I have just come from a rental firm that lends bench automation to small electronics works. It wants a benchtop cartesian soldering robot with four axes, for joints that its customers now solder by hand. Plan on 300 a year.

What they need:
- The tip covers 400 x 400 mm in plan and 150 mm in height, and turns a full turn each way. Speeds are 900 mm/s in plan, 400 mm/s vertically and 900 degrees/s turning.
- It carries 15 kg of boards and fixture. The tool end carries 7 kg, as some renters fit a tool of their own.
- It repeats to 0.05 mm, and its angle can be set to 0.1 degree.
- The tip reaches 500 °C and presses on a pad with 3 N at most. Solder wire is 0.3 to 1.6 mm. Nitrogen and fume suction are wanted at the tip.
- Most boards are 400 mm wide. Longer ones hang over to the right, so that side stays open.
- Bench space is 800 mm wide and 750 deep with plugs in, wherever the axes stand. Cables, hoses, work and loose hand controls don't count. Two people carry it, so it stays under 60 kg.
- Supply: 230 V, 550 W at most; air at 4 to 5 bar and nitrogen, both on 4 mm tube. A line controller exchanges six 24 V signals each way through a 25-pole D plug.
- The stop button follows IEC 60204-1, category 1. Heat goes off at once, and nothing may sink without power.

Units change hands often, and the operators are new to them. They lean on the deck with 150 N, run loaded axes into their ends at full speed, and drip solder. They must change tip and reel without tools. The firm's workshop does repairs with hand tools.

We are a machine builder with our own machining, sheet-metal and assembly shops, and regular suppliers of castings, mouldings, extrusions, forgings, coatings, electronics and catalogue parts.

# The design

**What careless hands do to it**

Three load cases size the machine. The table with 15 kg on it moves about 17 kg, counting the motor's rotor; at 900 mm/s that is ½ × 17 × 0.9² = 6.9 J into an end stop. The head, at about 9.4 kg with its shaft and iron, plus a 7 kg tool, weighs 161 N and hangs from whatever carries it. And 150 N of leaning hand lands on the deck, wherever a slide runs under it.

**Moving the work, with the right side open**

The work rides fore and aft on a table, and the head runs sideways on a fixed beam. If the beam travelled instead, one drive would have to move beam, head and tool together, well over the table's 17 kg.

A portal with a column at each end would be stiffest, but its right column closes the side where long boards hang out. So one column stands at the rear left and the beam is a cantilever. With the shaft at the right end, 448 mm from the column's middle, the moment is 161 × 0.448 = 72 N m. The column's section has I of about 3.1 million mm⁴, so its top turns by 72,000 × 390 / (70,000 × 3.1 million) = 0.13 mrad, which alone lowers the tip by 0.06 mm. The beam's bend and twist add to it. The iron's springing takes it up; a renter's own tool has none, so its sag along the beam is to be worked out.

The head hangs 25 mm to the right of its carriage. The tip then covers x = -173 to 227, just clear of the column's face at -176.

**A cast base, an extruded column and beam**

The base is sand-cast A356, with 8 mm walls, a 9 mm deck and 6 mm ribs. A 9 mm steel deck would weigh 584 × 508 × 9 mm³ × 7.85 g/cm³ = 21 kg against 7 kg in aluminium, and would break the 60 kg limit. The outside has 1 degree of draft and the pockets 1.5. Rail seats, deck and column seat are milled. The deck's M4 holes are blind, so solder can't fall through them.

Column and beam are 6063 extrusions. At 300 a year the beam takes 155 m of section and the column 117 m, enough for dies that give screw ports, cable ways and the rails' bay; rail seats and holes are then machined. Four M8 and two dowels make each joint.

**One belt stage, used twice**

Both long axes share motor, pulley, belt, idler, clamp and short 15 mm guide blocks. A screw of 20 mm lead would ask 2,700 rpm at 900 mm/s, where a stepping motor has little torque left. A 15-tooth pulley of 3 mm pitch moves 45 mm a turn and asks 1,200 rpm. The rated 60 N need 60 × 7.16 mm = 0.43 N m and the peak 140 N need 1.0, from a 1.25 N m motor. The 12 mm belt works to 240 N. An encoder of 1,000 lines, read four times a line, counts 0.011 mm.

Two polyurethane buffers, 16 x 16 mm, stand at each end, with 6 mm of free stroke. I estimate that a pair takes 7.4 J in 4.8 mm.

The table's slide runs under a sheet-steel strip with a 6 mm aluminium plate beneath it. Under 150 N at mid-span both bend 150 × 486³ / (48 × 243 million N mm²) = 1.5 mm, and the saddle passes 1.8 mm below. The strip alone would reach about 400 MPa at its skirts and stay bent.

**Lifting and turning one shaft**

A 16 mm ball spline shaft is lifted by a slider and turned by a sleeve, so the turning motor stays put. Carried on the slider, it would add its mass and a moving cable to the lift.

The lift is a 12 x 10 ball screw, belted 1:1 to a 0.5 N m motor. The rated 120 N need 120 × 10 / 2π / 0.9 = 0.21 N m. Tool, slider and iron weigh 85 N, which leaves 35 N to accelerate them. The power-off brake sits on the screw itself, so once closed it holds even with a broken belt: 0.5 N m against 85 × 10 / 2π = 0.14.

A 0.72 degree motor step must shrink to 0.1 degree, a ratio of at least 7.2. One 3 mm belt stage from 20 teeth would need a 144-tooth wheel, 137 mm across, in a head 135 wide. Two stages of 20 to 60 teeth give 9:1 and 0.08 degree. At 1.5 N m the first belt pulls 0.5 / 0.0191 = 26 N, which is all that its 6 mm width is good for. The iron, taken as 1 kg at 60 mm, needs about 0.6 N m to reach full speed in 0.1 s.

The head's front is crowned, because the spline housing's 78 mm flange reaches 39 mm ahead of the shaft and the corners stand only 30 ahead.

**A tip that presses softly**

A guided air cylinder with two 6 mm bores brings the iron down 15 mm. At 4 bar it pushes with 57 mm² × 0.4 = 23 N, far too much for a pad. The cartridge's socket therefore slides 3 mm in its holder against a 0.35 N/mm spring, set 3 mm short. With the weight of the sliding parts the tip presses with 1.5 to 2.6 N. The holder is hard anodised, as the socket rubs in it.

The iron's tilt plate has an arc slot centred on the tip, so a new angle doesn't move the working point. A knurled nut frees the cartridge. Nitrogen leaves by a nozzle round the tip, and a 10 mm tube beside it is there for the fumes, once it has an extractor.

**Wire from 0.3 to 1.6 mm**

A knurled roller drives the wire against a sprung, grooved one. The spring's 29 N act at 12 mm from the lever's pivot and the roller at 24, so the nip has 14.5 N. Guide holes are 2 mm and the needle's bore is 1.8. The outlet guide's nose ends 5.5 mm from the nip, to keep thin wire from buckling. The lever's finger pad and the reel's knurled nut need no tools.

**Stopping, supplies and leads**

The stop button works a safety relay with instant and delayed contacts. The first drop heater, feeder and valves at once. The axes ramp down, and after 0.3 s the second cut the drives and the brake. Stopping 17 kg from 900 mm/s in that time takes 17 × 3 = 51 N, within the rated 60.

The axes' supplies sit on the base's floor, and their boards on a hatch in it. The iron's controller is too tall for the base, which has 88 mm under its ribs, and its display must be seen, so it hangs on the column above the nitrogen unit. It has its own mains cord. The head's motor leads climb inside the column and cross to the head in one free loop; hoses run behind the beam.

**Making 300 a year**

Plates, saddle, table, carriage and slider are 6061, milled mostly from two sides, with no tooling to pay back. Cases and most covers are 1.2 mm steel, lasered, bent and powder coated. Motors, rails, screw, spline, belts, brake, air slide and cartridge are bought.

**Putting it together, and getting back in**

The table's stage goes into the base first, then column, beam and head. Iron, feeder and cases are built aside and hung on. The wired floor closes the base near the end, and its leads have slack to lay it down beside the machine. The head's harness unplugs at both ends and is one spare.

**Check against the note**

- Range 400 x 400 x 150 mm and a turn each way: met, with 5 mm of overrun at each end of the three slides. Hoses must follow a full turn: to be tested.
- Speeds: ratios fit; motor torque at speed to be tested, above all the lift's at 2,400 rpm.
- 15 kg: met by the forces above. 7 kg: met for slow lifts and the brake; lifting it at full speed is to be tested, and an off-centre tool needs a longer ramp to full turning speed: at 60 mm, 7 × 0.06² × 15.7 / 1.5 = 0.26 s.
- Repeat 0.05 mm: to be tested. Angle 0.1 degree: met as a step, 0.08; play in belts and spline is to be tested.
- 500 °C: to be tested. Tip force: missed beyond the 3 mm of springing, where the cylinder's 23 to 28 N reach the pad; within it the force is 2.6 N, to be tested with the nitrogen hose's drag. The springing must grow to the cylinder's full 15 mm, on a softer spring, which takes a longer holder and a new socket, as the present one's nitrogen nipple would strike the slide within 5 mm. Spring, holder and socket are to be worked out together.
- Wire: every bore passes 1.6 mm; feeding 0.3 mm is to be tested. Nitrogen: met. Suction: missed, as there are a tube and a hose but no fan. A filtering extractor must go on the hose, driven by compressed air because the 550 W have no room for it; its flow is to be worked out, and whether the 4 mm air tube feeds it and the iron's cylinder together.
- 400 mm boards: met with the fixture 8 mm left of the table's middle, but they pass the column by only 3 mm. A clip behind the column keeps the nitrogen hose left of the column's face; hanging free, its slack would be in the way of boards over 135 mm deep. Right side open: met.
- Bench space: met, about 710 x 655 mm.
- Under 60 kg: not shown, as 54.5 kg by estimate and 57 with the carrying bars leave only 3. The first machine must be weighed, and the base lightened if it is over. There are only 12 mm for fingers under the floor, so each side of the base takes two steel bars, which come in the box and screw by hand into M10 threads 60 and 450 mm from its front; I estimate the centre of gravity at 320. They are 215 mm long, to be gripped outside the cases, which overhang the left side by 100 mm. A rear bar bears about 180 N, 165 mm out: 30 N m, or 38 MPa at its 20 mm thickness. A 30 mm collar rests it on the wall, so the M10 is pulled with about 30 / 0.015 = 2,000 N; its hold in the casting is to be worked out.
- 230 V: met. 550 W: an estimate with every axis at rated load and the heater on, with nothing in hand; to be tested.
- Air and nitrogen on 4 mm tube: met. Signals: met, eight each way.
- Stop: built for category 1; timing to be tested. Heat off at once: met. Nothing sinks: missed without air, when the iron drops its 15 mm stroke; with air on, met once the brake has closed; how far the lift sinks before that is to be worked out from its closing time. A return spring on the air slide must hold the iron up, and takes a little of the cylinder's push. Its force and its hold on the longer holder are to be worked out.
- Leaning hand: 0.3 mm is left at the strip's middle, or 0.2 after its own sag, so the plate's flatness needs a limit before this is met; near its edges, where it also twists, to be tested.
- End crashes: open. A stop in 4.8 mm means 0.9² / (2 × 0.0048) = 84 m/s² on average. A 7 kg tool then pulls the lowered shaft with 590 N, 0.214 m under its nut: 126 N m, or 310 MPa, and about twice that at the peak. Longer, softer buffers must be worked out, then tested.
- Dripped solder: met for falling drops. Splashes can enter the 12 mm gap beside the strip, where the only seals are the blocks' wipers; it needs heat-proof brushes that let the saddle pass.
- Tip and reel without tools: met.
- Repairs with hand tools: met for screwed units; pressed bearings need a press, so the parts that carry them are sold as spares with bearings fitted, the countershaft with its pulleys too and the ball screw with its brake, as these can't pass over the bearings. The boards in the base come down on their hatch after eight screws, with the machine's front and rear feet on two trestles; without a hatch, reaching one would mean tipping the machine and taking out twelve.

Two more points concern overload and overheating. The first turning belt has no reserve at 1.5 N m, and a 2.5 N m peak would pull it with 44 N. Either the motor's current must be capped to suit 1.5 N m, or the belt must be 10 mm wide. The regulator's over-temperature cut-out shares its thermocouple, so a fault there would blind both. The cartridge therefore has a second thermocouple, and a limiter of its own on the iron's board cuts the heater at 520 °C, at the price of a cartridge made to order and two more poles in both its socket and the iron's plug.

The longer springing, the return spring, the extractor, the softer buffers, the brushes, the flatness limit of the strip's plate and the turning belt's cure are not in the model that follows, and I hold back its release for them. Of the carrying bars it has only the threads in the base; the bars themselves are still to be drawn.

design.py (build123d, millimetres) builds the pieces and their assembly, and ends with product, the parts list, where each made piece names the folder of its shop programs. Part 1 of 6:

FILE: design.py
"""Four-axis benchtop soldering robot: a table along y (axis X), a head along x (axis Y), a shaft that lifts and turns (Z, R)."""

import functools
import math

from build123d import *


# ---------------------------------------------------------------- sizes

# Metric threads: pitch, clearance hole, counterbore
PITCH = {2.5: 0.45, 3: 0.5, 4: 0.7, 5: 0.8, 6: 1, 8: 1.25}
CLEAR = {2.5: 2.9, 3: 3.4, 4: 4.5, 5: 5.5, 6: 6.6, 8: 9}
COUNTERBORE = {3: 6, 4: 8, 5: 10}
CLINCH_HOLE, STANDOFF_HOLE = 5.4, 4.2  # self-clinching M4 nut, M3 standoff
LEAD_IN, DOWEL_TIGHT, SEAT_TIGHT, SEAT_RELIEF = 0.3, 0.02, 0.01, 0.3
SLOT_SLACK = 1  # of a pair of close dowels, the second stands in a slot that is so much longer than wide
SEAT_684, SEAT_685, SEAT_6808 = 9 - SEAT_TIGHT, 11 - SEAT_TIGHT, 52 - SEAT_TIGHT
SHEET = 1.2

# Base
FOOT_H, PANEL_T = 12, 1.5
RIM_Z, DECK_Z = FOOT_H + PANEL_T, 135
BASE_W, BASE_D, BASE_R, BASE_EDGE, BASE_DRAFT = 584, 508, 12, 6, 1
BASE_WALL, DECK_T, RIB_T, RIB_Z, POCKET_DRAFT = 8, 9, 6, 102, 1.5
RIB_Y, RIB_X = (135, 260, 382), (-160, 195)
NOSE_W, NOSE_END = 156, 537  # carries the rear end of the strip
TROUGH_W, TROUGH_START, TROUGH_WALL, TROUGH_R = 126, 17.5, 8, 7.5
COLUMN_PAD_Z, SPOT_FACE = 121, 2
FEET = [(x, y) for x in (-276, 276) for y in (16, 492)]
CARRY_Y, CARRY_Z = (60, 450), 75  # threads for the carrying bars, ahead of the centre of gravity and behind it
RIM_BOSSES = [(x, y) for x in (-281, 281) for y in (RIB_Y[0], RIB_Y[2])] + [(x, 11) for x in (-30, RIB_X[1])] + [(-175, 497), (118, 497)]
MAINS_BAY, SIGNAL_BAY, FRONT_BAY, BAY_TOP = (132, 258), (-162, -56), (-250, -46), 92
DECK_HOLES = [(s * x, y + 55 * k) for s, y in ((-1, 192), (1, 306)) for x in (183, 264) for k in range(3)]
DECK_BOSS_D, DECK_BOSS_H, DECK_THREAD = 10, 2.5, 7  # the holes are blind, in bosses low enough to feed through the deck
FRONT_W, FRONT_OUT, FRONT_TOP, SLOPE_TOP = 570, 47, 106, 126
COVER_BRACKET_T, COVER_BRACKET_Z, COVER_WALL_HOLES, COVER_CHEEK_HOLES = 2, 48, [(-13, z) for z in (-24, 24)], [(-19, z) for z in (-24, 24)]
SLOPE = math.degrees(math.atan2(SLOPE_TOP - FRONT_TOP, FRONT_OUT))
FILM_X, FILM_S, DIGITS, KEYS, LAMPS = (-229, -177), (6, 45), (-203, 25.5), [(-186.5, s) for s in (20, 31)], [(-166, s) for s in (18, 33)]
DIGITS_BODY, DIGITS_WINDOW = (20.2, 16, 7), (21, 16.8)  # Kingbright DA04
BOX_SOCKET, PENDANT_SOCKET, BLANK_PLATE = (-255, 64), (-74, 44), (-205, 49)
D15, D25 = 33.3, 47  # pitch of the jack posts, IEC 60807 D-sub shells A and B

# Belt stage, alike for X and Y: u along the travel, v across it, w up from the rails' seat
TRAVEL, OVERRUN = 400, 5  # every slide runs on past each end of its travel before it meets a stop
REACH = TRAVEL / 2 + OVERRUN
RAIL_L, RAIL_W, RAIL_H, RAIL_PITCH, RAIL_SEAT, SHOULDER_H = 500, 15, 12.5, 60, 7, 1.5
RAIL_HOLES = [RAIL_PITCH * (k - 3.5) for k in range(8)]
BLOCK_L, BLOCK_W, BLOCK_H, BLOCK_HOLES, BLOCK_U = 40, 34, 24, 26, 21
CARRIAGE_L, CARRIAGE_T = 82, 10
PULLEY_U, IDLER_U, STAGE_TEETH, STAGE_BELT_W, STAGE_BELT_AT = 228, 237, 15, 12, 6
FINE_PITCH, COARSE_PITCH = 2, 3  # 2GT and 3GT belts, which work at up to 4.4 and 20 N a mm of width
BELT_BACK = {FINE_PITCH: 0.75, COARSE_PITCH: 1.2}
SEAT_T = 10
BIG_MOTOR, BIG_MOTOR_L, BIG_HOLES, BIG_PILOT, BIG_FLANGE = 60, 57, 50, 36, 6
TENSIONER_L, TENSIONER_W, TENSIONER_T, TENSIONER_SCREWS, TENSIONER_SHIFT = 39, 18, 4, (-14, 14), 1.5
STUD_D, STUD_L, STUD_SHOULDER, IDLER_SPACER_H = 5, 13.8, 6.6, 4
CLAMP_U, CLAMP_L, CLAMP_LOW, CLAMP_TEETH, CLAMP_GAP = 4.5, 22, 7, 7, 1.1
CLAMP_SCREW_U, CLAMP_SCREW_W, CLAMP_HOLD_U, CLAMP_HOLD_V, SADDLE_SUNK = 3.2, 20.9, 7.5, 1.5, 4.5
CLAMP_HOLDS = [(CLAMP_U + s * CLAMP_HOLD_U, CLAMP_HOLD_V) for s in (-1, 1)]
STOP_D, STOP_H, STOP_SUNK = 12, 12, 4
BUFFER_D, BUFFER_H, BUFFER_STUD, BUFFER_STROKE = 16, 16, 6, 6
BUFFER_EDGE, BUFFER_ROOM = 1.5, 3  # a sunk buffer's pocket is so much wider, for its bulge
FLAG_H, FLAG_FOOT, FLAG_HOLES = 14, 17, (8, 14)
SENSOR_HOLES = [(s * 4, 6.6) for s in (-1, 1)]

# X axis
X_AXIS, X_MID, X_SEAT, X_RAILS, X_AT = 35, 275, 112, 45, 160
X_FLAG = (-9, -20.5)
FLAG_W, HOME_PAST = 10, 1  # a flag trips its sensor just past the end of the travel
X_SENSOR_U = TRAVEL / 2 + HOME_PAST + X_FLAG[0] + FLAG_W / 2
STRIP_W, STRIP_L, STRIP_TOP, STRIP_SKIRT, STRIP_SCREW_V = 144, 518, 155, 8, 66.5
POST_U, POST_T, STIFFENER_T = 249, 12, 6
BELLY_T, BELLY_V, NOTCH_V = 16, (50, 58), 26.5  # the posts' thicker middle, and the saddle's notches for the buffers
HORN_L, HORN_H, HORN_IN, HORN_V, HORN_SCREW, HORN_DOWEL, X_BUFFERS = 14, 8, 63.5, 67, 16, 9, [(s * 17, 4.5) for s in (-1, 1)]
TABLE_W, TABLE_L, TABLE_T, TABLE_TOP, TABLE_LEG, TABLE_SCREW_U = 170, 150, 8, 165, 11, 28
TABLE_V = (TABLE_W - TABLE_LEG) / 2
SADDLE_TOP = X_SEAT + BLOCK_H + CARRIAGE_T

# Column and beam
COLUMN_X, COLUMN_Y, COLUMN_W, COLUMN_D, COLUMN_R, COLUMN_WALL = -221, 392, 90, 105, 8, 5
PORT_X, PORT_Y, PORT_D, COLUMN_DOWEL, BASE_DOWEL_DEEP = 26, (13, 64, 93), 15, 8, 8
BEAM_Z, BEAM_H, BEAM_L, BEAM_X, BEAM_Y, BEAM_D = 525, 100, 516, 2, 394, 103
BEAM_WALL, BEAM_BOX_WALL, BEAM_SEAT = 4, 8, 43
BEAM_LIP, SLOT_W, FACE_T, FACE_IN = 14, 9, 3, 0.8
FACE_TAB_W, FACE_TAB_L, FACE_SCREWS = 28, 22, [(16, BEAM_H / 2 + s * 8) for s in (-1, 1)]
BEAM_CAP_T, CAP_WING, CAP_PROUD = 10, 15, 2
CAP_SCREWS = [(BEAM_SEAT + 5, 9), (BEAM_SEAT + 5, BEAM_H - 9), (76.5, 4)]
Y_RAILS, Y_AT, HEAD_OFFSET = 28, 162, 25  # the head hangs to the right of its carriage, so that 400 mm of work pass the column
BEAM_GLAND = (-218, 470)
MOTOR_WINDOW, MOTOR_COVER_D, MOTOR_COVER_X = 68, 28, (-242, -206)
LUG_T, LUG_U, LUG_END, LUG_GAP, LUG_OUT, LUG_DOWEL_U = 7, 28.5, 32, 8, 13, 10  # the lugs stay clear of the caps' wings through the buffers' stroke
LUG_V = (BEAM_LIP + SLOT_W / 2 - BEAM_H / 2, BEAM_H / 2 - BEAM_WALL - SLOT_W / 2)
Y_SENSOR_U, Y_SENSOR_GAP, Y_SENSOR_L = 207, 1.5, 30  # the belt clamp passes over its face
ADAPTER_D, ADAPTER_H, GLAND_THREAD, HARNESS_D, RELIEF_H = 28, 30, 20, 11, 104

# Head: x and y from the shaft's axis, z from the bench
SHAFT_X, SHAFT_Y, SHAFT_D = BEAM_X + Y_AT + HEAD_OFFSET, 272, 16
HEAD_W, HEAD_FRONT, HEAD_BACK, HEAD_LOW, HEAD_TOP, CROWN_R, CROWN_ANGLE = 135, -30, 108, 567, 864, 180, 19
BACK_T, LID_T, HEAD_GLAND, COVER_SCREW_Y = 10, 8, (-46, 85), (38, 84)
Z_TRAVEL, Z_UP, Z_LEAD, Z_SCREW_D, Z_SCREW_Y = 150, 35, 10, 12, 53
FLOOR_Z, FLOOR_T, ROOF_Z, ROOF_T = 568, 14, 826, 12
FLOOR_TOP, ROOF_TOP = FLOOR_Z + FLOOR_T, ROOF_Z + ROOF_T
FLOOR_SCREWS, FLOOR_DOWELS, ROOF_SCREWS, ROOF_DOWELS, LID_SCREWS = (-42, 0, 42), (-20, 20), (-20, 0, 20), (-10, 10), (-18, 45)
ARM_W, ARM_T, ARM_LEG, Z_BLOCK_AT, Z_FLAG = 40, 22, 46, -21, (-25, 15)
ARM_Z = ROOF_Z + STOP_SUNK - STOP_H - ARM_T - OVERRUN - Z_UP
Z_RAIL_Z, Z_RAIL_L, Z_RAIL_HOLES = 695, 224, [RAIL_PITCH * (k - 1.5) for k in range(4)]
Z_RAIL_DOWELS = [(-RAIL_W / 2 - 2, Z_RAIL_Z + s * 100) for s in (-1, 1)]  # the rail's datum
Z_STOP_Y, FLOAT = HEAD_BACK - BLOCK_H - STOP_D / 2, 0.25  # ball nut and spline housing find their places from the rail
LOW_STOPS, HIGH_STOP = [(s * 12, Z_STOP_Y) for s in (-1, 1)], (0, Z_STOP_Y)
NUT_HOLES = [(x * 8, y * 13.9) for x in (-1, 1) for y in (-1, 1)]
SMALL_MOTOR, SMALL_HOLES, SMALL_PILOT = 42, 31, 22  # NEMA 17
Z_MOTOR_X, Z_MOTOR_L, Z_MOTOR_Z, Z_TEETH, Z_PULLEY_Z, LID_POCKET = -43.5, 60, ROOF_TOP - 4, 16, ROOF_TOP + 7.5, 5
BRAKE_D, BRAKE_L, BRAKE_SCREWS, END_FLOAT = 39, 14, [(s * 16, 0) for s in (-1, 1)], 0.5
HOUSING_Z, HOUSING_D, HOUSING_FLANGE, HOUSING_PCD, SPACER_H = FLOOR_TOP - 3, 58, 78, 69, 14
SLEEVE_TOP, SPLINE_NUT_D, SPLINE_PCD, DISC_D = 622, 31, 40, 64
R_SMALL, R_LARGE, HEAD_BELT_W = 20, 60, 6
COUNTER, R_MOTOR, R_PLATE_Z, R_PLATE_T, R_MOTOR_L, R_SCREWS = (42, 40), (42, 83), 638, 12, 48, (35, 49)
R_DOWELS, R_DOWEL_IN, KEY_HOLE = (25.5, 59.5), 4, 5
JOCKEY, JOCKEY_H, JOCKEY_SHIFT = (46.2, 19), 27.5, 2.5
R_SENSOR_X, R_SENSOR_Z, R_SENSOR_SCREWS, SENSOR_BRACKET_T = -41, SLEEVE_TOP + 7.5, [(-56.5, y) for y in (-3, 7)], 3
SHAFT_END, CLAMP_H = 480, 25
HOSE_CLIP = (44, 735)

# Iron: z along the iron from the work point, y toward the shaft
WORK_Z, R_AT, TILT, IRON_STROKE = 283, -35, 20, 15
IRON_X, IRON_Y, IRON_Z, IRON_BACK_T, IRON_ROOF_T = (-18, 17), (-11, 36), (108, 198), 8, 16
ARC_R, ARC_SCREW_Y = 190, (10, 28)
ARC_SCREWS = [(y, math.sqrt(ARC_R**2 - y * y)) for y in ARC_SCREW_Y]
TOOL_SCREWS = [(-14, z) for z in (6, 19)]
SLIDE_Z, SLIDE_L, SLIDE_SCREWS, SLIDE_PORTS = 118, 58, (138, 158), (126, 170)
HOLDER_W, HOLDER_Y, HOLDER_Z, HOLDER_WINDOW = 28, (-8.5, 7), (110, 146), (16, 117, 139)
SOCKET_D, SOCKET_Z, SOCKET_L, COLLAR_W, CUSHION_COLLAR_H = 10, 91, 58, 13, 6
CUSHION, CUSHION_D, CUSHION_WIRE, CUSHION_FREE = 3, 12.2, 0.8, 19  # the tip gives way at 1.5 to 2.6 N
CUSHION_Z = (HOLDER_WINDOW[1] + CUSHION_COLLAR_H, HOLDER_WINDOW[2])
SLIDE_SWITCH, SWITCH_D, SWITCH_SCREW_Z, ELBOW_Y = (-11.5, 16, 156), 4, 4, 46
HOLDER_SCREWS, IRON_COVER_SCREWS = [(s * 11, 128) for s in (-1, 1)], (126, 168)
POST_AT, NEEDLE_ANGLE, NEEDLE_CLAMP_Z, NEEDLE_GAP, NEEDLE_NOSE = (9, 33), 30, (42, 56), 8, 30
POST_SEAT, POST_LUG_Y, POST_END, NITROGEN_Z = 10, 40, 34, 103.5
FUME_AT, FUME_ANGLE, FUME_L, FUME_CLIP_SCREWS = (-22, 0, 48), 17, 58, (113, 121)
PLUG_X, PLUG_HOLDER_Z, PLUG_SCREW_Y, IRON_LEAD_Z = -31, 165, (-4.5, 9), 150

# Feeder: from the motor's axis on the outer face of its left plate
FEEDER_AT, FEEDER_W, FEEDER_PLATE_T, FEEDER_BRACKET_T = (49.5, 288, 771), 62, 6, 10
FEEDER_FRONT, FEEDER_REAR, FEEDER_TOP, FEEDER_CHIN, FEEDER_STEP, FEEDER_LOW, FEEDER_CURL = -20, 57, 60, -20, (2, -47), (42, -76), 14
FEEDER_FRONT_SCREW, FEEDER_TOP_SCREW, FEEDER_REAR_SCREWS, FEEDER_TIE = 16.5, 22, (-60, -18, 28), (36, -52)
FEEDER_SEAM, FEEDER_GLAND = -54, (44, -36)
FEEDER_MOUNT, FEEDER_HANG = [(28, -40), (42, 14)], (-52, -17, 18)
FEED_MOTOR, FEED_HOLES, WHEEL_D, WHEEL_X = 28, 23, 38, (38, 54)
FEED_ROLLER_D, PRESS_ROLLER_D, WIRE_X, WIRE_Y, WIRE_GROOVE, GUIDE_NOSE = 16, 13, -12.5, -8.8, 0.15, 9
WIRE_HOLE, WIRE_FUNNEL, LEVER_TAIL = 2, 3.2, 40
LEVER_Y, LEVER_PIVOT, LEVER_OPEN, SPRING_AT, SPRING_L = -(FEED_ROLLER_D + PRESS_ROLLER_D) / 2, 24, 7.8, (-6, 36), 16.5
SPRING_D, SPRING_WIRE, SPRING_FREE, SPRING_SEAT = 4.4, 0.8, 21, 4.6
GUIDE_OUT, INLET_Z, OUTLET_Z, GUIDE_SCREW_Y, GUARD_SCREW_Y, GUARD_GAP = 25, 36, -20.5, (9, 17), -1, 8
WIRE_SENSOR_Z, FEEDER_LEADS = 47, [(12, 50), (30, -24)]
ARM_Y, ARM_FOOT, SPINDLE_AT, SPINDLE_RISE, SPINDLE_D, SPINDLE_L = 50.8, 51, (21, 120), 16, 13, 62

# Controller and nitrogen unit: from the lower front corner of the right side
CASE_AT, CASE_W, CASE_D, CONTROL_Z, CONTROL_H, GAS_Z, GAS_H = (-282, 386), 110, 150, 344, 228, 241, 102
CASE_POST_Y, CASE_POST_IN, CASE_NUT_Y = (29, 136), 10, 134
CONTROL_NUTS, GAS_NUTS = (30, 95, 160), (30, 55, 80)
REGULATOR_AT, HEAT_LAMP, FEED_KEY, ROCKERS = (-75, 188), (-85, 144), (-83, 66), [(-83, 23), (-27, 25)]
FLOW_METER_AT = (-51, 83)
CONTROL_OUTLETS, GAS_GLANDS, CASE_PASS = [(x, 205) for x in (-80, -52)], [(x, 94) for x in (-92, -20)], (-56, 112)
AIR_IN, NITROGEN_OUT = (-80, 62), (-68, 120)  # in the floor
NITROGEN_IN, AIR_OUT = (-92, 74), [(-73, 54), (-52, 66)]  # in the rear wall
FLOOR_UNIONS, REAR_UNIONS, TUBE_IN, TUBE_OUT = [AIR_IN, NITROGEN_OUT], [NITROGEN_IN, *AIR_OUT], 4, 2
HEATER_SUPPLY, HEATER_SUPPLY_SCREWS, MAINS_PLUG_AT = (76, 124), (-50, 50), (-230, 600, 18)

BOX_AT, BOX_TURN, BOX_L, BOX_D, BOX_H = (-314, 52), 33, 140, 90, 55
BOX_BUTTONS, BOX_LAMP, BOX_STOP, BOX_SCREW_Y = [(-25, 26), (-60, 26)], (-18, 62), (-105, 45), (22, 68)

# Boards: length, width, and the middle of each
BOARD_T, BOARD_STANDOFF, BOARD_HOLE_IN = 1.6, 8, 5
MAIN_BOARD, DRIVER_BOARD, IO_BOARD, DISPLAY_BOARD, IRON_BOARD = (180, 130), (100, 64), (150, 90), (88, 38), (110, 96)
MAIN_AT, IO_AT, DISPLAY_AT, IRON_BOARD_AT = (-160, 190), (-135, 360), (-220, 25.5), (84, 96)
DRIVERS_AT = [(30, 160 + 84 * k) for k in range(4)]
MAIN_SOCKETS = {"supply": (76, -30), "safety": (48, -56), "steps": (48, 56), "head": (-22, 56), "x encoder": (80, 30), "x home": (80, 14), "y encoder": (-42, 56), "y home": (-55, 56),
                "serial": (-67, 56), "io": (-80, 20), "box": (-60, -56), "display": (-36, -56), "pendant": (-15, -56)}
DRIVER_SOCKETS = {"supply": (-42, 10), "steps": (-43, -12), "motor": (42, 0)}
IO_SOCKETS = {"bus": (-20, -38), "in": (-38, 37), "out": (38, 37)}
IRON_SOCKETS = {"supply": (-30, -38), "heater": (35, 38), "feeder": (5, 39), "valves": (-30, 39), "robot": (15, -41), "panel": (48, 0)}
DISPLAY_SOCKET, LAMP_PADS_X, DISPLAY_POSTS = (-30, 0), 41.5, [(x, s * 14.5) for x in (-3, 38) for s in (-1, 1)]
SUPPLY_AT, SUPPLY_SCREWS = (195, 250), [(x * 25, y * 75) for x in (-1, 1) for y in (-1, 1)]
LOGIC_SUPPLY_AT, LOGIC_SUPPLY_SCREWS = (217, 80), [(0, s * 27.5) for s in (-1, 1)]
RELAY_AT, RELAY_SCREWS, INTAKE_X = (116, 70), [(0, s * 35) for s in (-1, 1)], -240
FILTER_AT, FILTER_SCREWS, EARTH_AT, CASE_EARTH_AT, TERMINAL_H = (232, 430), (-37, 37), (160, 440), (-59, 14), 9
BASE_EARTH_AT, LID_EARTH_AT, FUSE_AT = (55, 475), (110, 22), (-45, 95)
INLET_AT, FAN_AT, FAN_HOLES, IO_PORTS, SERIAL_AT = (232, 52), (168, 54), 50, [(-122, z) for z in (40, 66)], (-76, 52)
REAR_Y = BASE_D - 3
HATCH_IN, HATCH_OUT = (-254, 84, 122, 448), (-268, 98, 108, 462)  # the floor's opening, and the hatch that closes it from below
HATCH_SCREWS = [(-261, 115), (-103, 115), (55, 115), (-261, 285), (91, 285), (-261, 455), (-85, 455), (91, 455)]

# ---------------------------------------------------------------- features

UP, DOWN, LEFT, RIGHT, FRONT, REAR = (0, 0, 1), (0, 0, -1), (-1, 0, 0), (1, 0, 0), (0, -1, 0), (0, 1, 0)
CUT = Mode.SUBTRACT
FEATURES = []  # holes, threads and turned profiles of the piece being built, for its programs


def features(make):
    """A piece and the list of its features."""
    FEATURES.clear()
    return make(), list(FEATURES)


def sin(degrees):
    return math.sin(math.radians(degrees))


def cos(degrees):
    return math.cos(math.radians(degrees))


def tan(degrees):
    return math.tan(math.radians(degrees))


def square(pitch, x=0, y=0):
    return [(x + i * pitch / 2, y + j * pitch / 2) for i in (-1, 1) for j in (-1, 1)]


def circle(pcd, count=4, start=45):
    return [(pcd / 2 * cos(start + 360 * k / count), pcd / 2 * sin(start + 360 * k / count)) for k in range(count)]


def rect(x0, x1, y0, y1, r=0):
    return [(x0, y0, r), (x1, y0, r), (x1, y1, r), (x0, y1, r)]


def around(x, y, w, h, r=0):
    return rect(x - w / 2, x + w / 2, y - h / 2, y + h / 2, r)


def dowel_slot(x, y, d):
    return around(x, y, d + SLOT_SLACK, d, d / 2)


def outline(corners):
    """A face through corners (x, y) or (x, y, radius)."""
    points, runs = [Vector(c[0], c[1]) for c in corners], []
    for k, p in enumerate(points):
        a, b = (points[k - 1] - p).normalized(), (points[(k + 1) % len(points)] - p).normalized()
        r, half = (*corners[k], 0)[2], a.get_angle(b) / 2
        runs.append((p + a * r / tan(half), p + (a + b).normalized() * (r / sin(half) - r), p + b * r / tan(half)) if r else (p,))
    edges = []
    for run, following in zip(runs, runs[1:] + runs[:1]):
        if len(run) > 1:
            edges.append(Edge.make_three_point_arc(*run))
        if (following[0] - run[-1]).length > 1e-6:
            edges.append(Edge.make_line(run[-1], following[0]))
    return Face(Wire(edges))


def folded(line, t=SHEET):
    """Section of bent sheet: t thick to the left of a line of corners (x, y) or (x, y, inner radius)."""
    points, near, far = [Vector(c[0], c[1]) for c in line], [], []
    ways = [(q - p).normalized() for p, q in zip(points, points[1:])]
    for k, p in enumerate(points):
        a, b = ways[max(k - 1, 0)], ways[min(k, len(ways) - 1)]
        q, turn, r = p + Vector(-a.Y - b.Y, a.X + b.X) * t / (1 + a.dot(b)), a.cross(b).Z, (*line[k], t)[2]
        radii = (0, 0) if abs(turn) < 1e-9 else (r + t, r) if turn > 0 else (r, r + t)
        near.append((p.X, p.Y, radii[0]))
        far.append((q.X, q.Y, radii[1]))
    return near + far[::-1]


def prism(axis, corners, start, end, mode=Mode.ADD, taper=0):
    """Extrudes an outline along x (corners in y, z), y (x, z), z (x, y) or the normal of a plane."""
    plane, way = {"x": (Plane.YZ, 1), "y": (Plane.XZ, -1), "z": (Plane.XY, 1)}[axis] if isinstance(axis, str) else (axis, 1)
    face = corners if isinstance(corners, Face) else outline(corners)
    face = face if face.normal_at().Z * way * (end - start) > 0 else -face
    extrude(plane.offset(way * start) * face, abs(end - start), taper=taper, mode=mode)


def disc(x, y, d):
    return Face(Wire.make_circle(d / 2, Plane((x, y, 0))))


def block(x0, x1, y0, y1, z0, z1, mode=Mode.ADD):
    prism("z", rect(x0, x1, y0, y1), z0, z1, mode)


def chamfered(profile):
    """The corners of a profile; a third number is a chamfer."""
    points, out = [Vector(c[0], c[1]) for c in profile], []
    for k, p in enumerate(points):
        c = (*profile[k], 0)[2]
        out += [p + (points[(k + s) % len(points)] - p).normalized() * c for s in (-1, 1)] if c else [p]
    return [(p.X, p.Y) for p in out]


def turned(profile, mode=Mode.ADD):
    """Revolves corners (radius, z) or (radius, z, chamfer) about z."""
    FEATURES.append(dict(kind="turned", profile=chamfered(profile)))
    revolve(Plane.XZ * outline(chamfered(profile)), Axis.Z, mode=mode)


def thread(d, pitch, z0, z1, male=True):
    """Notes a thread about z, from its start."""
    FEATURES.append(dict(kind="thread", male=male, d=d, pitch=pitch, start=(0, 0, z0), end=(0, 0, z1)))


def hole(kind, points, along, steps, **sizes):
    """Cuts a hole of steps (diameter, depth) at each point."""
    cutter = Solid.revolve(Plane.XZ * outline([(0, 0), *((d / 2, -z) for d, z in steps)]), 360, Axis.Z)
    points, along = [Vector(p) for p in points], Vector(along).normalized()
    with Locations(*(Plane(p, z_dir=-along) for p in points)):
        add(cutter, mode=CUT)
    FEATURES.extend(dict(kind=kind, at=tuple(p), along=tuple(along), **sizes) for p in points)


def drilled(points, along, d, depth, blind=False, funnel=0):
    mouth = [(funnel, 0), (d, (funnel - d) / 2)] if funnel else [(d, 0)]
    hole("drill", points, along, [*mouth, (d, depth), (0, depth + 0.3 * d * blind)], d=d, depth=depth, blind=blind, funnel=funnel)


def clearance(points, along, m, depth, sunk=0):
    """Through holes for screws of size m, counterbored by sunk."""
    head = [(COUNTERBORE[m], 0), (COUNTERBORE[m], sunk)] if sunk else []
    hole("drill", points, along, [*head, (CLEAR[m], sunk), (CLEAR[m], depth), (0, depth)], d=CLEAR[m], depth=depth, blind=False, sunk=head[-1] if sunk else None)


def tapped(points, along, m, depth, blind=True, pitch=None):
    pitch = pitch or PITCH[m]
    core, floor = round(m - pitch + 0.01, 1), depth + 2 * pitch
    end = [(core, depth), (core, floor), (0, floor + 0.3 * core)] if blind else [(0, depth)]
    hole("tap", points, along, [(m, 0), (m, depth), *end], d=m, pitch=pitch, core=core, depth=depth, floor=floor, blind=blind)


def reamed(points, along, d, depth, blind=True):
    core, floor = round(d - 0.2, 1), depth + 1
    end = [(core, depth), (core, floor), (0, floor + 0.3 * core)] if blind else [(0, depth)]
    hole("ream", points, along, [(d + 2 * LEAD_IN, 0), (d, LEAD_IN), (d, depth), *end], d=d, core=core, depth=depth, floor=floor, blind=blind)


def bored(points, along, d, depth, blind=True, fit=True):
    """A flat-bottomed bore; a seat has a lead-in."""
    mouth = [(d + 2 * LEAD_IN, 0), (d, LEAD_IN)] if fit else [(d, 0)]
    hole("bore", points, along, [*mouth, (d, depth), (0, depth)], d=d, depth=depth, blind=blind, fit=fit)


def pierced(axis, points, d, start, end):
    """Laser-cut holes."""
    for x, y in points:
        prism(axis, disc(x, y, d), start, end, CUT)


def at_x(x, points):
    return [(x, *p) for p in points]


def at_y(y, points):
    return [(p[0], y, p[1]) for p in points]


def at_z(z, points):
    return [(*p, z) for p in points]


def tray(plane, x0, x1, y0, y1, depth, lip=None):
    """A sheet folded up on four sides from its floor on the plane, with closed corners; the side at x1 may be only a lip."""
    bend, gap = 2 * SHEET, 0.2
    across_y, across_x = Plane(plane.origin, plane.x_dir, -plane.y_dir), Plane(plane.origin, plane.y_dir, plane.x_dir)
    prism(across_y, folded([(x0, depth), (x0, 0), (x1, 0), (x1, lip or depth)]), -y1 + bend, -y0 - bend)
    prism(across_x, folded([(y0, depth), (y0, 0), (y1, 0), (y1, depth)]), x0 + bend, x1 - bend)
    for y in (y0, y1 - SHEET):
        prism(plane, rect(x0, x1, y, y + SHEET), bend + 1, depth)
    for x, high in ((x0, depth), (x1 - SHEET, lip or depth)):
        prism(plane, rect(x, x + SHEET, y0 + SHEET + gap, y1 - SHEET - gap), bend + 1, high)


def tip_radius(teeth, pitch):
    return teeth * pitch / 2 / math.pi - {FINE_PITCH: 0.254, COARSE_PITCH: 0.381}[pitch]


def groove(teeth, pitch):
    """A belt tooth's groove on +x: its width, and the radius at the middle of its round root."""
    width, depth = {FINE_PITCH: (1.15, 0.75), COARSE_PITCH: (1.9, 1.3)}[pitch]
    return width, tip_radius(teeth, pitch) - depth + width / 2


def belt_grooves(teeth, pitch, z0, z1):
    width, root = groove(teeth, pitch)
    one = outline([(root - width / 2, -width / 2, width / 2), (root + 2, -width / 2, width / 2), (root + 2, width / 2, width / 2), (root - width / 2, width / 2, width / 2)])
    extrude([Pos(0, 0, z0) * Rot(0, 0, 360 * k / teeth) * one for k in range(teeth)], z1 - z0, dir=UP, mode=CUT)


def board_holes(size):
    """One at each corner, and one in the middle of each long edge."""
    across, along = ((-1, 0, 1) if side > 120 else (-1, 1) for side in size)
    return [(i * (size[0] / 2 - BOARD_HOLE_IN), j * (size[1] / 2 - BOARD_HOLE_IN)) for i in across for j in along if i or j]


def moved(points, by):
    return [(p[0] + by[0], p[1] + by[1]) for p in points]


def frame(origin, z_dir, x_dir=None):
    return Location(Plane(origin, x_dir=x_dir, z_dir=z_dir))


# ---------------------------------------------------------------- frames

X_STAGE = frame((X_AXIS, X_MID, X_SEAT), UP, REAR)
Y_STAGE = frame((BEAM_X, BEAM_Y + BEAM_SEAT, BEAM_Z + BEAM_H / 2), FRONT, RIGHT)
X_CARRIAGE, Y_CARRIAGE = X_STAGE * Pos(X_AT, 0, 0), Y_STAGE * Pos(Y_AT, 0, 0)
BEAM = Pos(BEAM_X, BEAM_Y, BEAM_Z)
FRONT_COVER = Pos(0, -FRONT_OUT, RIM_Z)
COVER_BRACKETS = [Pos(0, 0, RIM_Z) * Rot(-BASE_DRAFT, 0, 0) * Pos(s * (FRONT_W / 2 - SHEET), 0, COVER_BRACKET_Z) * Rot(0, 90 - 90 * s, 0) for s in (1, -1)]
SLOPE_PLANE = Plane((0, 0, FRONT_TOP - RIM_Z), x_dir=RIGHT, z_dir=(0, -sin(SLOPE), cos(SLOPE)))
PANEL = FRONT_COVER * Location(SLOPE_PLANE)
HEAD = Pos(SHAFT_X, SHAFT_Y, 0)
SLIDER = HEAD * Pos(0, 0, ARM_Z)
TOOL = HEAD * Rot(0, 0, R_AT)
IRON = TOOL * Pos(0, 0, WORK_Z) * Rot(TILT, 0, 0)
NEEDLE = IRON * Rot(-NEEDLE_ANGLE, 0, 0)
FUME = IRON * Pos(FUME_AT) * Rot(0, -FUME_ANGLE, 0)
FEEDER = Pos(FEEDER_AT)
SPINDLE = FEEDER * frame((SPINDLE_AT[0], ARM_Y, SPINDLE_AT[1]), (-cos(SPINDLE_RISE), 0, sin(SPINDLE_RISE)))
CONTROL, GAS = Pos(*CASE_AT, CONTROL_Z), Pos(*CASE_AT, GAS_Z)
SWITCH_BOX = Pos(*BOX_AT, 0) * Rot(0, 0, BOX_TURN)
STAGE_R = tip_radius(STAGE_TEETH, COARSE_PITCH)
PORTS = [[(s * PORT_X, y) for s in (-1, 1)] for y in PORT_Y]
COLUMN_AT = (COLUMN_X, COLUMN_Y)
UNDER_BEAM = (COLUMN_X - BEAM_X, COLUMN_Y - BEAM_Y)
(BASE_DOWEL_HOLE, BASE_DOWEL_SLOT), (BEAM_DOWEL_HOLE, BEAM_DOWEL_SLOT) = moved(PORTS[1], COLUMN_AT), moved(PORTS[0], UNDER_BEAM)


# ---------------------------------------------------------------- base


def base_rim(inset):
    w, r, n0, n1 = BASE_W / 2 - inset, BASE_R - inset / 2, X_AXIS - NOSE_W / 2 + inset, X_AXIS + NOSE_W / 2 - inset
    d, end = BASE_D - inset, NOSE_END - inset
    return [(-w, inset, r), (w, inset, r), (w, d, r), (n1, d, 8), (n1, end, r), (n0, end, r), (n0, d, 8), (-w, d, r)]


def base_skin():
    with BuildPart() as skin:
        prism("z", base_rim(0), RIM_Z, DECK_Z, taper=BASE_DRAFT)
        fillet(skin.faces().sort_by(Axis.Z)[-1].edges(), BASE_EDGE)
    return skin.part


def base_shell():
    """The casting before it is machined: deck, walls, ribs, bosses and the bays for the connectors."""
    under, inner = DECK_Z - DECK_T, BASE_WALL + (RIB_Z - RIM_Z) * tan(POCKET_DRAFT) + 0.5
    side = TROUGH_W / 2 + TROUGH_WALL
    outward = lambda v, low, high: 20 * ((v > high - 20) - (v < low + 20))
    with BuildPart() as hollow:
        columns = [(-BASE_W / 2 + inner, RIB_X[0] - RIB_T / 2), (RIB_X[0] + RIB_T / 2, X_AXIS - side), (X_AXIS + side, RIB_X[1] - RIB_T / 2), (RIB_X[1] + RIB_T / 2, BASE_W / 2 - inner)]
        edges = [inner - RIB_T / 2, *RIB_Y, BASE_D - inner + RIB_T / 2]
        for i, (x0, x1) in enumerate(columns):
            for j, (y0, y1) in enumerate(zip(edges, edges[1:])):
                top = COLUMN_PAD_Z - SPOT_FACE if (i, j) == (0, 3) else under  # thicker under the column
                prism("z", rect(x0, x1, y0 + RIB_T / 2, y1 - RIB_T / 2, 9), RIB_Z, top, taper=POCKET_DRAFT)
        fillet([e for f in hollow.faces().filter_by(Plane.XY) if f.center().Z > RIB_Z + 1 for e in f.edges()], 3)
        prism("z", base_rim(BASE_WALL), RIM_Z, RIB_Z, taper=POCKET_DRAFT)
        for points, d in ((FEET, 15), (RIM_BOSSES, 10), ([(x, y) for x in (-281, 281) for y in CARRY_Y], 16)):  # bosses run into the walls
            for x, y in points:
                dx, dy = outward(x, -BASE_W / 2, BASE_W / 2), outward(y, 0, BASE_D)
                prism("z", around(x + dx / 2, y + dy / 2, d + abs(dx), d + abs(dy), d / 2 - 1), RIM_Z, under + 1, CUT, taper=-BASE_DRAFT)
        for x, y in DECK_HOLES:
            prism("z", disc(x, y, DECK_BOSS_D), under - DECK_BOSS_H, under + 1, CUT, taper=-30)
    with BuildPart() as shell:
        add(base_skin())
        add(hollow.part, mode=CUT)
        for (x0, x1), y0, y1, top in ((MAINS_BAY, BASE_D - 12, BASE_D + 2, BAY_TOP), (SIGNAL_BAY, BASE_D - 12, BASE_D + 2, BAY_TOP), (FRONT_BAY, -2, 12, BAY_TOP - 12)):
            prism("y", [(x0 - 2, RIM_Z), (x1 + 2, RIM_Z), (x1, top, 5), (x0, top, 5)], y0, y1, CUT)
    return shell.part


def on_horns(x):
    """A point on each horn of the two strip posts, as (u, v)."""
    return [(i * (POST_U - x), j * HORN_V) for i in (-1, 1) for j in (-1, 1)]


def make_base():
    on_stage = lambda points: [(X_AXIS - v, X_MID + u) for u, v in points]
    with BuildPart() as base:
        add(base_shell())
        # Trough for the X stage, with a shoulder outside each rail
        prism("z", rect(X_AXIS - TROUGH_W / 2, X_AXIS + TROUGH_W / 2, TROUGH_START, NOSE_END + 20, TROUGH_R), X_SEAT + SHOULDER_H, DECK_Z, CUT)
        prism("z", rect(X_AXIS - X_RAILS - RAIL_W / 2, X_AXIS + X_RAILS + RAIL_W / 2, TROUGH_START, NOSE_END + 20, TROUGH_R), X_SEAT, DECK_Z, CUT)
        tapped(at_z(X_SEAT, on_stage([(u, s * X_RAILS) for u in RAIL_HOLES for s in (-1, 1)] + square(BIG_HOLES, -PULLEY_U) + [(IDLER_U + u, 0) for u in TENSIONER_SCREWS])), DOWN, 4, SEAT_T, blind=False)
        tapped(at_z(X_SEAT, on_stage([(X_SENSOR_U - y, X_FLAG[1] + x) for x, y in SENSOR_HOLES])), DOWN, 3, SEAT_T, blind=False)
        bored(at_z(X_SEAT, on_stage([(-PULLEY_U, 0)])), DOWN, BIG_PILOT, SEAT_T, blind=False, fit=False)
        drilled(at_z(X_SEAT, on_stage([(X_SENSOR_U - 24, X_FLAG[1])])), DOWN, 6.6, SEAT_T)
        tapped(at_z(DECK_Z, on_stage([(i * POST_U, j * STRIP_SCREW_V) for i in (-1, 1) for j in (-1, 1)])), DOWN, 3, 7)
        tapped(at_z(DECK_Z, on_stage(on_horns(HORN_SCREW))), DOWN, 4, 9.5)
        reamed(at_z(DECK_Z, on_stage(on_horns(HORN_DOWEL))), DOWN, 4 - DOWEL_TIGHT, 6)
        tapped(at_z(DECK_Z, DECK_HOLES), DOWN, 4, DECK_THREAD)
        # Column seat: four M8, a hole and a slot for its dowels, and the cable way
        bolts, thick = moved(PORTS[0] + PORTS[2], COLUMN_AT), DECK_Z - COLUMN_PAD_Z + SPOT_FACE
        clearance(at_z(DECK_Z, bolts), DOWN, 8, thick)
        bored(at_z(COLUMN_PAD_Z - SPOT_FACE, bolts), UP, 16, SPOT_FACE, fit=False)
        reamed([(*BASE_DOWEL_HOLE, DECK_Z)], DOWN, COLUMN_DOWEL, BASE_DOWEL_DEEP)
        prism("z", dowel_slot(*BASE_DOWEL_SLOT, COLUMN_DOWEL), DECK_Z - BASE_DOWEL_DEEP, DECK_Z, CUT)
        bored([(COLUMN_X, COLUMN_Y + 76, DECK_Z)], DOWN, 32, thick, blind=False, fit=False)
        tapped(at_z(RIM_Z, FEET), UP, 5, 13)
        tapped(at_z(RIM_Z, RIM_BOSSES), UP, 4, 11)
        for s in (-1, 1):  # carrying bars
            tapped([(s * (BASE_W / 2 - (CARRY_Z - RIM_Z) * tan(BASE_DRAFT)), y, CARRY_Z) for y in CARRY_Y], (-s * cos(BASE_DRAFT), 0, -sin(BASE_DRAFT)), 10, 12, pitch=1.5)
        tapped([(at * Pos(p)).position for at in COVER_BRACKETS for p in at_y(0, COVER_WALL_HOLES)], (0, cos(BASE_DRAFT), -sin(BASE_DRAFT)), 4, 8)
        tapped([(*BASE_EARTH_AT, RIB_Z)], UP, 4, 6.5)  # earth point, masked in the paint
    return base.part


def dsub_cutout(x, z, pitch, y0, y1):
    prism("y", around(x, z, pitch - 7, 10, 2), y0, y1, CUT)
    pierced("y", [(x + s * pitch / 2, z) for s in (-1, 1)], CLEAR[3], y0, y1)


def base_standoffs():
    return [p for size, at in ((MAIN_BOARD, MAIN_AT), (IO_BOARD, IO_AT), *((DRIVER_BOARD, at) for at in DRIVERS_AT)) for p in moved(board_holes(size), at)]


def make_bottom_panel():
    """Floor of the base, with two flanges that close the rear bays."""
    w, rear, front = BASE_W / 2 - 1, REAR_Y - 2 * PANEL_T, -FRONT_OUT + 4
    n0, n1, y0, y1 = X_AXIS - NOSE_W / 2 + 1, X_AXIS + NOSE_W / 2 - 1, REAR_Y - 2, REAR_Y + 1
    with BuildPart() as panel:
        prism("z", [(-FRONT_W / 2 + 2, 1), (-FRONT_W / 2 + 2, front, 3), (FRONT_W / 2 - 2, front, 3), (FRONT_W / 2 - 2, 1), (w, 1, 4),
                    (w, rear, 8), (n1, rear), (n1, NOSE_END - 1, 10), (n0, NOSE_END - 1, 10), (n0, rear), (-w, rear, 8), (-w, 1, 4)], 0, PANEL_T)
        for x0, x1 in (MAINS_BAY, SIGNAL_BAY):
            prism("x", folded([(rear - 5, 0), (REAR_Y, 0), (REAR_Y, BAY_TOP - FOOT_H - 2)], PANEL_T), x0 + 1, x1 - 1)
        pierced("z", FEET, CLEAR[5], 0, PANEL_T)
        pierced("z", RIM_BOSSES + moved(SUPPLY_SCREWS, SUPPLY_AT), CLEAR[4], 0, PANEL_T)
        pierced("z", moved(LOGIC_SUPPLY_SCREWS, LOGIC_SUPPLY_AT) + moved(RELAY_SCREWS, RELAY_AT), CLEAR[3], 0, PANEL_T)
        pierced("z", [EARTH_AT] + [(FILTER_AT[0], FILTER_AT[1] + y) for y in FILTER_SCREWS], CLEAR[4], 0, PANEL_T)
        prism("z", rect(*HATCH_IN, 4), 0, PANEL_T, CUT)
        pierced("z", HATCH_SCREWS, CLINCH_HOLE, 0, PANEL_T)
        for k in range(14):  # air comes in at the front
            prism("z", around(INTAKE_X + 10 * k, 70, 4, 60, 2), 0, PANEL_T, CUT)
        prism("y", around(INLET_AT[0], INLET_AT[1] - FOOT_H, 28, 48, 1), y0, y1, CUT)  # IEC 60320 C14 module
        prism("y", around(SERIAL_AT[0], SERIAL_AT[1] - FOOT_H, 15, 19, 0.5), y0, y1, CUT)  # keystone RJ45
        pierced("y", square(FAN_HOLES, FAN_AT[0], FAN_AT[1] - FOOT_H), CLEAR[4], y0, y1)
        for k, h in enumerate((26, 40, 50, 54, 54, 50, 40, 26)):
            prism("y", around(FAN_AT[0] + 6.5 * (k - 3.5), FAN_AT[1] - FOOT_H, 4, h - 4, 2), y0, y1, CUT)
        for x, z in IO_PORTS:
            dsub_cutout(x, z - FOOT_H, D25, y0, y1)
    return panel.part


def make_board_hatch():
    """Closes the floor's opening from below, and carries the boards."""
    with BuildPart() as hatch:
        prism("z", rect(*HATCH_OUT, 6), 0, PANEL_T)
        pierced("z", HATCH_SCREWS, CLEAR[4], 0, PANEL_T)
        pierced("z", base_standoffs(), STANDOFF_HOLE, 0, PANEL_T)
    return hatch.part


def make_front_cover():
    w, top, deep, bend = FRONT_W / 2, FRONT_TOP - RIM_Z, FRONT_OUT - 0.2, 2 * SHEET
    rise = lambda y: top + y * tan(SLOPE)
    with BuildPart() as cover:
        prism("x", folded([(deep - 0.5, rise(deep - 0.5)), (0, top), (0, 0), (22, 0)]), -w + bend, w - bend)
        prism("z", folded([(-w, deep), (-w, 0), (w, 0), (w, deep)]), bend, top - bend)
        for s in (-1, 1):
            prism("x", [(bend + 1, 0), (deep, 0), (deep, rise(deep)), (bend + 1, rise(bend + 1))], s * w, s * (w - SHEET))
        prism(SLOPE_PLANE, rect(-w + SHEET + 0.2, w - SHEET - 0.2, 4, (deep - 0.5) / cos(SLOPE)), -SHEET, 0)
        cheek = [(FRONT_COVER.inverse() * COVER_BRACKETS[0] * Pos(p)).position for p in at_x(0, COVER_CHEEK_HOLES)]
        pierced("x", [(p.Y, p.Z) for p in cheek], CLEAR[4], -w, w)
        dsub_cutout(BOX_SOCKET[0], BOX_SOCKET[1] - RIM_Z, D15, 0, SHEET)
        dsub_cutout(PENDANT_SOCKET[0], PENDANT_SOCKET[1] - RIM_Z, D25, 0, SHEET)
        prism(SLOPE_PLANE, around(*DIGITS, *DIGITS_WINDOW, 0.5), -SHEET, 0, CUT)
        pierced(SLOPE_PLANE, KEYS, 9.4, -SHEET, 0)
        pierced(SLOPE_PLANE, LAMPS, 7, -SHEET, 0)
        pierced(SLOPE_PLANE, moved(DISPLAY_POSTS, DISPLAY_AT), STANDOFF_HOLE, -SHEET, 0)
    return cover.part


def make_cover_bracket():
    """Angle between the base's front wall and a cheek of the front cover, from its outer corner."""
    with BuildPart() as bracket:
        prism("z", folded([(0, -28), (0, 0), (-22, 0)], COVER_BRACKET_T), -32, 32)
        pierced("y", COVER_WALL_HOLES, CLEAR[4], -COVER_BRACKET_T, 0)
        pierced("x", COVER_CHEEK_HOLES, CLINCH_HOLE, -COVER_BRACKET_T, 0)
    return bracket.part


def make_panel_film():
    with BuildPart() as film:
        prism("z", rect(FILM_X[0] - DIGITS[0], FILM_X[1] - DIGITS[0], FILM_S[0] - DIGITS[1], FILM_S[1] - DIGITS[1], 3), 0, 0.5)
        prism("z", around(0, 0, *DIGITS_WINDOW, 0.5), 0, 0.5, CUT)
        pierced("z", [(x - DIGITS[0], s - DIGITS[1]) for x, s in KEYS], 9.4, 0, 0.5)
    return film.part


def make_blanking_plate():
    with BuildPart() as plate:
        prism("z", around(0, 0, 38, 19, 1), 0, 1)
    return plate.part


def board(size, holes=None):
    with BuildPart() as bare:
        prism("z", around(0, 0, *size), 0, BOARD_T)
        pierced("z", holes or board_holes(size), 3.2, 0, BOARD_T)
    return bare.part


def make_main_board():
    return board(MAIN_BOARD)


def make_driver_board():
    return board(DRIVER_BOARD)


def make_io_board():
    return board(IO_BOARD)


def make_display_board():
    return board(DISPLAY_BOARD, DISPLAY_POSTS)


def make_iron_board():
    return board(IRON_BOARD)


# ---------------------------------------------------------------- belt stages


def carriage_holes(rails, sunk=0):
    """Screws of the four blocks and of the belt clamp, through a plate that lies on z = 0."""
    clearance(at_z(CARRIAGE_T, block_screws(rails)), DOWN, 4, CARRIAGE_T, sunk)
    clearance(at_z(CARRIAGE_T, CLAMP_HOLDS), DOWN, 3, CARRIAGE_T, sunk)


def block_screws(rails):
    return [(i * BLOCK_U, j * rails + k * BLOCK_HOLES / 2) for i in (-1, 1) for j in (-1, 1) for k in (-1, 1)]


def idler_stud(z):
    """The corners of the stud that carries an idler's bearings, from its shoulder's foot at z up to the axis."""
    return [(STUD_SHOULDER / 2, z), (STUD_SHOULDER / 2, z + 1), (STUD_D / 2, z + 1), (STUD_D / 2, z + 1 + STUD_L, 0.2), (0, z + 1 + STUD_L)]


def make_tensioner():
    """Stud and foot in one; a screw on each side of the stud takes the belt's moment."""
    with BuildPart() as tensioner:
        prism("z", around(0, 0, TENSIONER_L, TENSIONER_W, 6), 0, TENSIONER_T)
        turned([(0, TENSIONER_T), *idler_stud(TENSIONER_T)])
        for u in TENSIONER_SCREWS:
            prism("z", around(u, 0, CLEAR[4] + 2 * TENSIONER_SHIFT, CLEAR[4], CLEAR[4] / 2), 0, TENSIONER_T, CUT)
        tapped([(0, 0, TENSIONER_T + 1 + STUD_L)], DOWN, 3, 6.2)
    return tensioner.part


def make_idler():
    """Flanged roller for the back of the sleeve's belt; its bore takes two 685 bearings against a lip."""
    with BuildPart() as idler:
        turned([(SEAT_685 / 2, 0, LEAD_IN), (8, 0), (8, 1), (STAGE_R, 1), (STAGE_R, 14), (8, 14), (8, 15.5), (4.5, 15.5), (4.5, 14.5), (SEAT_685 / 2, 14.5)])
    return idler.part


def make_idler_spacer():
    with BuildPart() as spacer:
        turned(rect(STUD_D / 2 + 0.05, STUD_SHOULDER / 2, 0, IDLER_SPACER_H))
    return spacer.part


def make_belt_clamp():
    """Its grooves take the belt's teeth; the clamp plate seats on the step above them."""
    step = STAGE_BELT_AT + STAGE_BELT_W + 0.3
    with BuildPart() as clamp:
        prism("x", [(-3, CLAMP_LOW), (STAGE_R, CLAMP_LOW), (STAGE_R, step), (STAGE_R + CLAMP_GAP, step), (STAGE_R + CLAMP_GAP, BLOCK_H), (-3, BLOCK_H)], -CLAMP_L / 2, CLAMP_L / 2)
        for k in range(CLAMP_TEETH):  # one for every tooth within its length
            u = COARSE_PITCH * (k - (CLAMP_TEETH - 1) / 2)
            prism("y", rect(u - 1, u + 1, CLAMP_LOW - 2, step, 1), STAGE_R - 1.2, STAGE_R, CUT)
        tapped([(s * CLAMP_SCREW_U, STAGE_R + CLAMP_GAP, CLAMP_SCREW_W) for s in (-1, 1)], FRONT, 3, STAGE_R + CLAMP_GAP + 3, blind=False)
        tapped([(s * CLAMP_HOLD_U, CLAMP_HOLD_V, BLOCK_H) for s in (-1, 1)], DOWN, 3, 7.5)
    return clamp.part

def make_clamp_plate():
    with BuildPart() as plate:
        prism("z", rect(-CLAMP_L / 2, CLAMP_L / 2, CLAMP_LOW - CLAMP_SCREW_W, BLOCK_H - CLAMP_SCREW_W - 0.1, 1), 0, SHEET)
        pierced("z", [(s * CLAMP_SCREW_U, 0) for s in (-1, 1)], 3.2, 0, SHEET)
    return plate.part


def make_home_flag():
    """Its blade stands on x = 0."""
    with BuildPart() as flag:
        prism("y", folded([(-SHEET / 2, FLAG_H), (-SHEET / 2, 0), (FLAG_FOOT, 0)]), -FLAG_W / 2, FLAG_W / 2)
        pierced("z", [(x, 0) for x in FLAG_HOLES], CLEAR[3], 0, SHEET)
    return flag.part


def make_saddle():
    """The notches in its ends meet the buffers, and its necks clear the posts' horns."""
    post = POST_U - REACH
    notch, neck = post - BELLY_T / 2 - BUFFER_H, post - POST_T / 2 - HORN_L - BUFFER_STROKE
    end, ear, inner, outer = BLOCK_U + 5, TABLE_SCREW_U + 5, HORN_IN - 0.5, STRIP_W / 2 + 1
    quarter = [(notch, NOTCH_V, 2.6), (end, NOTCH_V, 1), (end, inner, 1), (neck, inner, 2.6), (neck, outer, 2.6), (ear, outer, 1), (ear, TABLE_W / 2, 2)]
    half = quarter + [(-u, v, r) for u, v, r in quarter[::-1]]
    with BuildPart() as saddle:
        prism("z", half + [(-u, -v, r) for u, v, r in half], 0, CARRIAGE_T)
        carriage_holes(X_RAILS, SADDLE_SUNK)
        tapped([(i * TABLE_SCREW_U, j * TABLE_V, CARRIAGE_T) for i in (-1, 1) for j in (-1, 1)], DOWN, 4, CARRIAGE_T, blind=False)
        tapped([(X_FLAG[0], X_FLAG[1] + v, CARRIAGE_T) for v in FLAG_HOLES], DOWN, 3, CARRIAGE_T, blind=False)
        reamed([(0, s * TABLE_V, CARRIAGE_T) for s in (-1, 1)], DOWN, 4 - DOWEL_TIGHT, CARRIAGE_T, blind=False)
    return saddle.part


def make_table():
    h = TABLE_TOP - SADDLE_TOP
    with BuildPart() as table:
        prism("z", around(0, 0, TABLE_L, TABLE_W, 2), 0, h)
        block(-TABLE_L, TABLE_L, -TABLE_W / 2 + TABLE_LEG, TABLE_W / 2 - TABLE_LEG, 0, h - TABLE_T, CUT)
        clearance([(i * TABLE_SCREW_U, j * TABLE_V, h) for i in (-1, 1) for j in (-1, 1)], DOWN, 4, h, sunk=6)
        drilled([(0, s * TABLE_V, 0) for s in (-1, 1)], UP, 4.1, 8, blind=True)
        # Fixture face: M4 on a 40 x 50 grid, two 4 H7 dowel holes
        tapped([(50 * i, 40 * (j - 1.5), h) for i in (-1, 0, 1) for j in range(4)], DOWN, 4, TABLE_T, blind=False)
        reamed([(s * 25, 0, h) for s in (-1, 1)], DOWN, 4, TABLE_T, blind=False)
    return table.part


POST_H, POST_W = STRIP_TOP - SHEET - STIFFENER_T - DECK_Z, 2 * STRIP_SCREW_V + 6


def make_strip_post():
    """Bridges the trough and carries two buffers on its belly; each horn is dowelled and screwed to the deck."""
    t, belly, inner, outer = POST_T / 2, BELLY_T / 2, HORN_IN, STRIP_W / 2
    horn = [(t, inner, 3.2), (t + HORN_L, inner, 2.6), (t + HORN_L, outer, 2.6), (-t, outer, 1)]
    with BuildPart() as post:
        for end, z0, z1 in ((horn, 0, HORN_H), ([(t, POST_W / 2, 1), (-t, POST_W / 2, 1)], HORN_H, POST_H)):
            half = [(belly, BELLY_V[0], 8), (t, BELLY_V[1], 8), *end, (-t, BELLY_V[1], 8), (-belly, BELLY_V[0], 8)]
            prism("z", half + [(x, -v, r) for x, v, r in half[::-1]], z0, z1)
        for s in (-1, 1):  # the guide blocks pass under it
            block(-belly, t + HORN_L, s * (X_RAILS - BLOCK_W / 2 - 1), s * inner, 0, 2, CUT)
        clearance([(0, s * STRIP_SCREW_V, POST_H) for s in (-1, 1)], DOWN, 3, POST_H)
        clearance([(HORN_SCREW, s * HORN_V, HORN_H) for s in (-1, 1)], DOWN, 4, HORN_H)
        reamed([(HORN_DOWEL, s * HORN_V, 0) for s in (-1, 1)], UP, 4, HORN_H, blind=False)
        tapped(at_x(belly, X_BUFFERS), LEFT, 4, BUFFER_STUD + 1)
    return post.part


def make_strip_stiffener():
    """Lies under the cover strip from post to post, and bears a leaning hand."""
    with BuildPart() as plate:
        prism("z", around(0, 0, 2 * POST_U + POST_T, POST_W, 2), 0, STIFFENER_T)
        for i in (-1, 1):
            for j in (-1, 1):  # open slots for the strip's screws
                prism("z", around(i * POST_U, j * (STRIP_SCREW_V + 5), 4.4, 14.4, 2.2), 0, STIFFENER_T, CUT)
    return plate.part


def make_cover_strip():
    """Drawn from its top; the long rear lip closes the trough."""
    l, w, bend = STRIP_L / 2, STRIP_W / 2, 2 * SHEET
    with BuildPart() as strip:
        prism("x", folded([(w, -STRIP_SKIRT), (w, 0), (-w, 0), (-w, -STRIP_SKIRT)]), -l + bend, l + 4.5 - bend)
        prism("y", folded([(l + 4.5, X_SEAT - STRIP_TOP - 2), (l + 4.5, 0), (-l, 0), (-l, DECK_Z - STRIP_TOP + 0.3)]), -w + bend, w - bend)
        block(-l, -l + SHEET, -w, w, DECK_Z - STRIP_TOP + 0.3, -bend - 1)
        clearance([(i * POST_U, j * STRIP_SCREW_V, 0) for i in (-1, 1) for j in (-1, 1)], DOWN, 3, SHEET)
    return strip.part


# ---------------------------------------------------------------- column and beam


def column_section():
    """Extruded tube with six screw ports on webs."""
    w = COLUMN_W / 2
    with BuildSketch() as section:
        add(outline(rect(-w, w, 0, COLUMN_D, COLUMN_R)))
        add(outline(rect(-w + COLUMN_WALL, w - COLUMN_WALL, COLUMN_WALL, COLUMN_D - COLUMN_WALL, COLUMN_R - COLUMN_WALL)), mode=CUT)
        for x, y in sum(PORTS, []):
            add(disc(x, y, PORT_D))
            add(outline(around(math.copysign(w - 9, x), y, 10, COLUMN_WALL)))
        for x, y in PORTS[0] + PORTS[2]:
            add(outline(around(x, y + (7 if y > COLUMN_D / 2 else -7), 8, 6)))
        for x, y in sum(PORTS, []):
            add(disc(x, y, 6.8), mode=CUT)
    return section.sketch.face()


BRACKET_SCREWS = [(x, z) for x in (-236, -206) for z in (290, 490)]
HOSE_TIE = (COLUMN_X - 18, 406)  # the clip that keeps the nitrogen hose left of the column's face
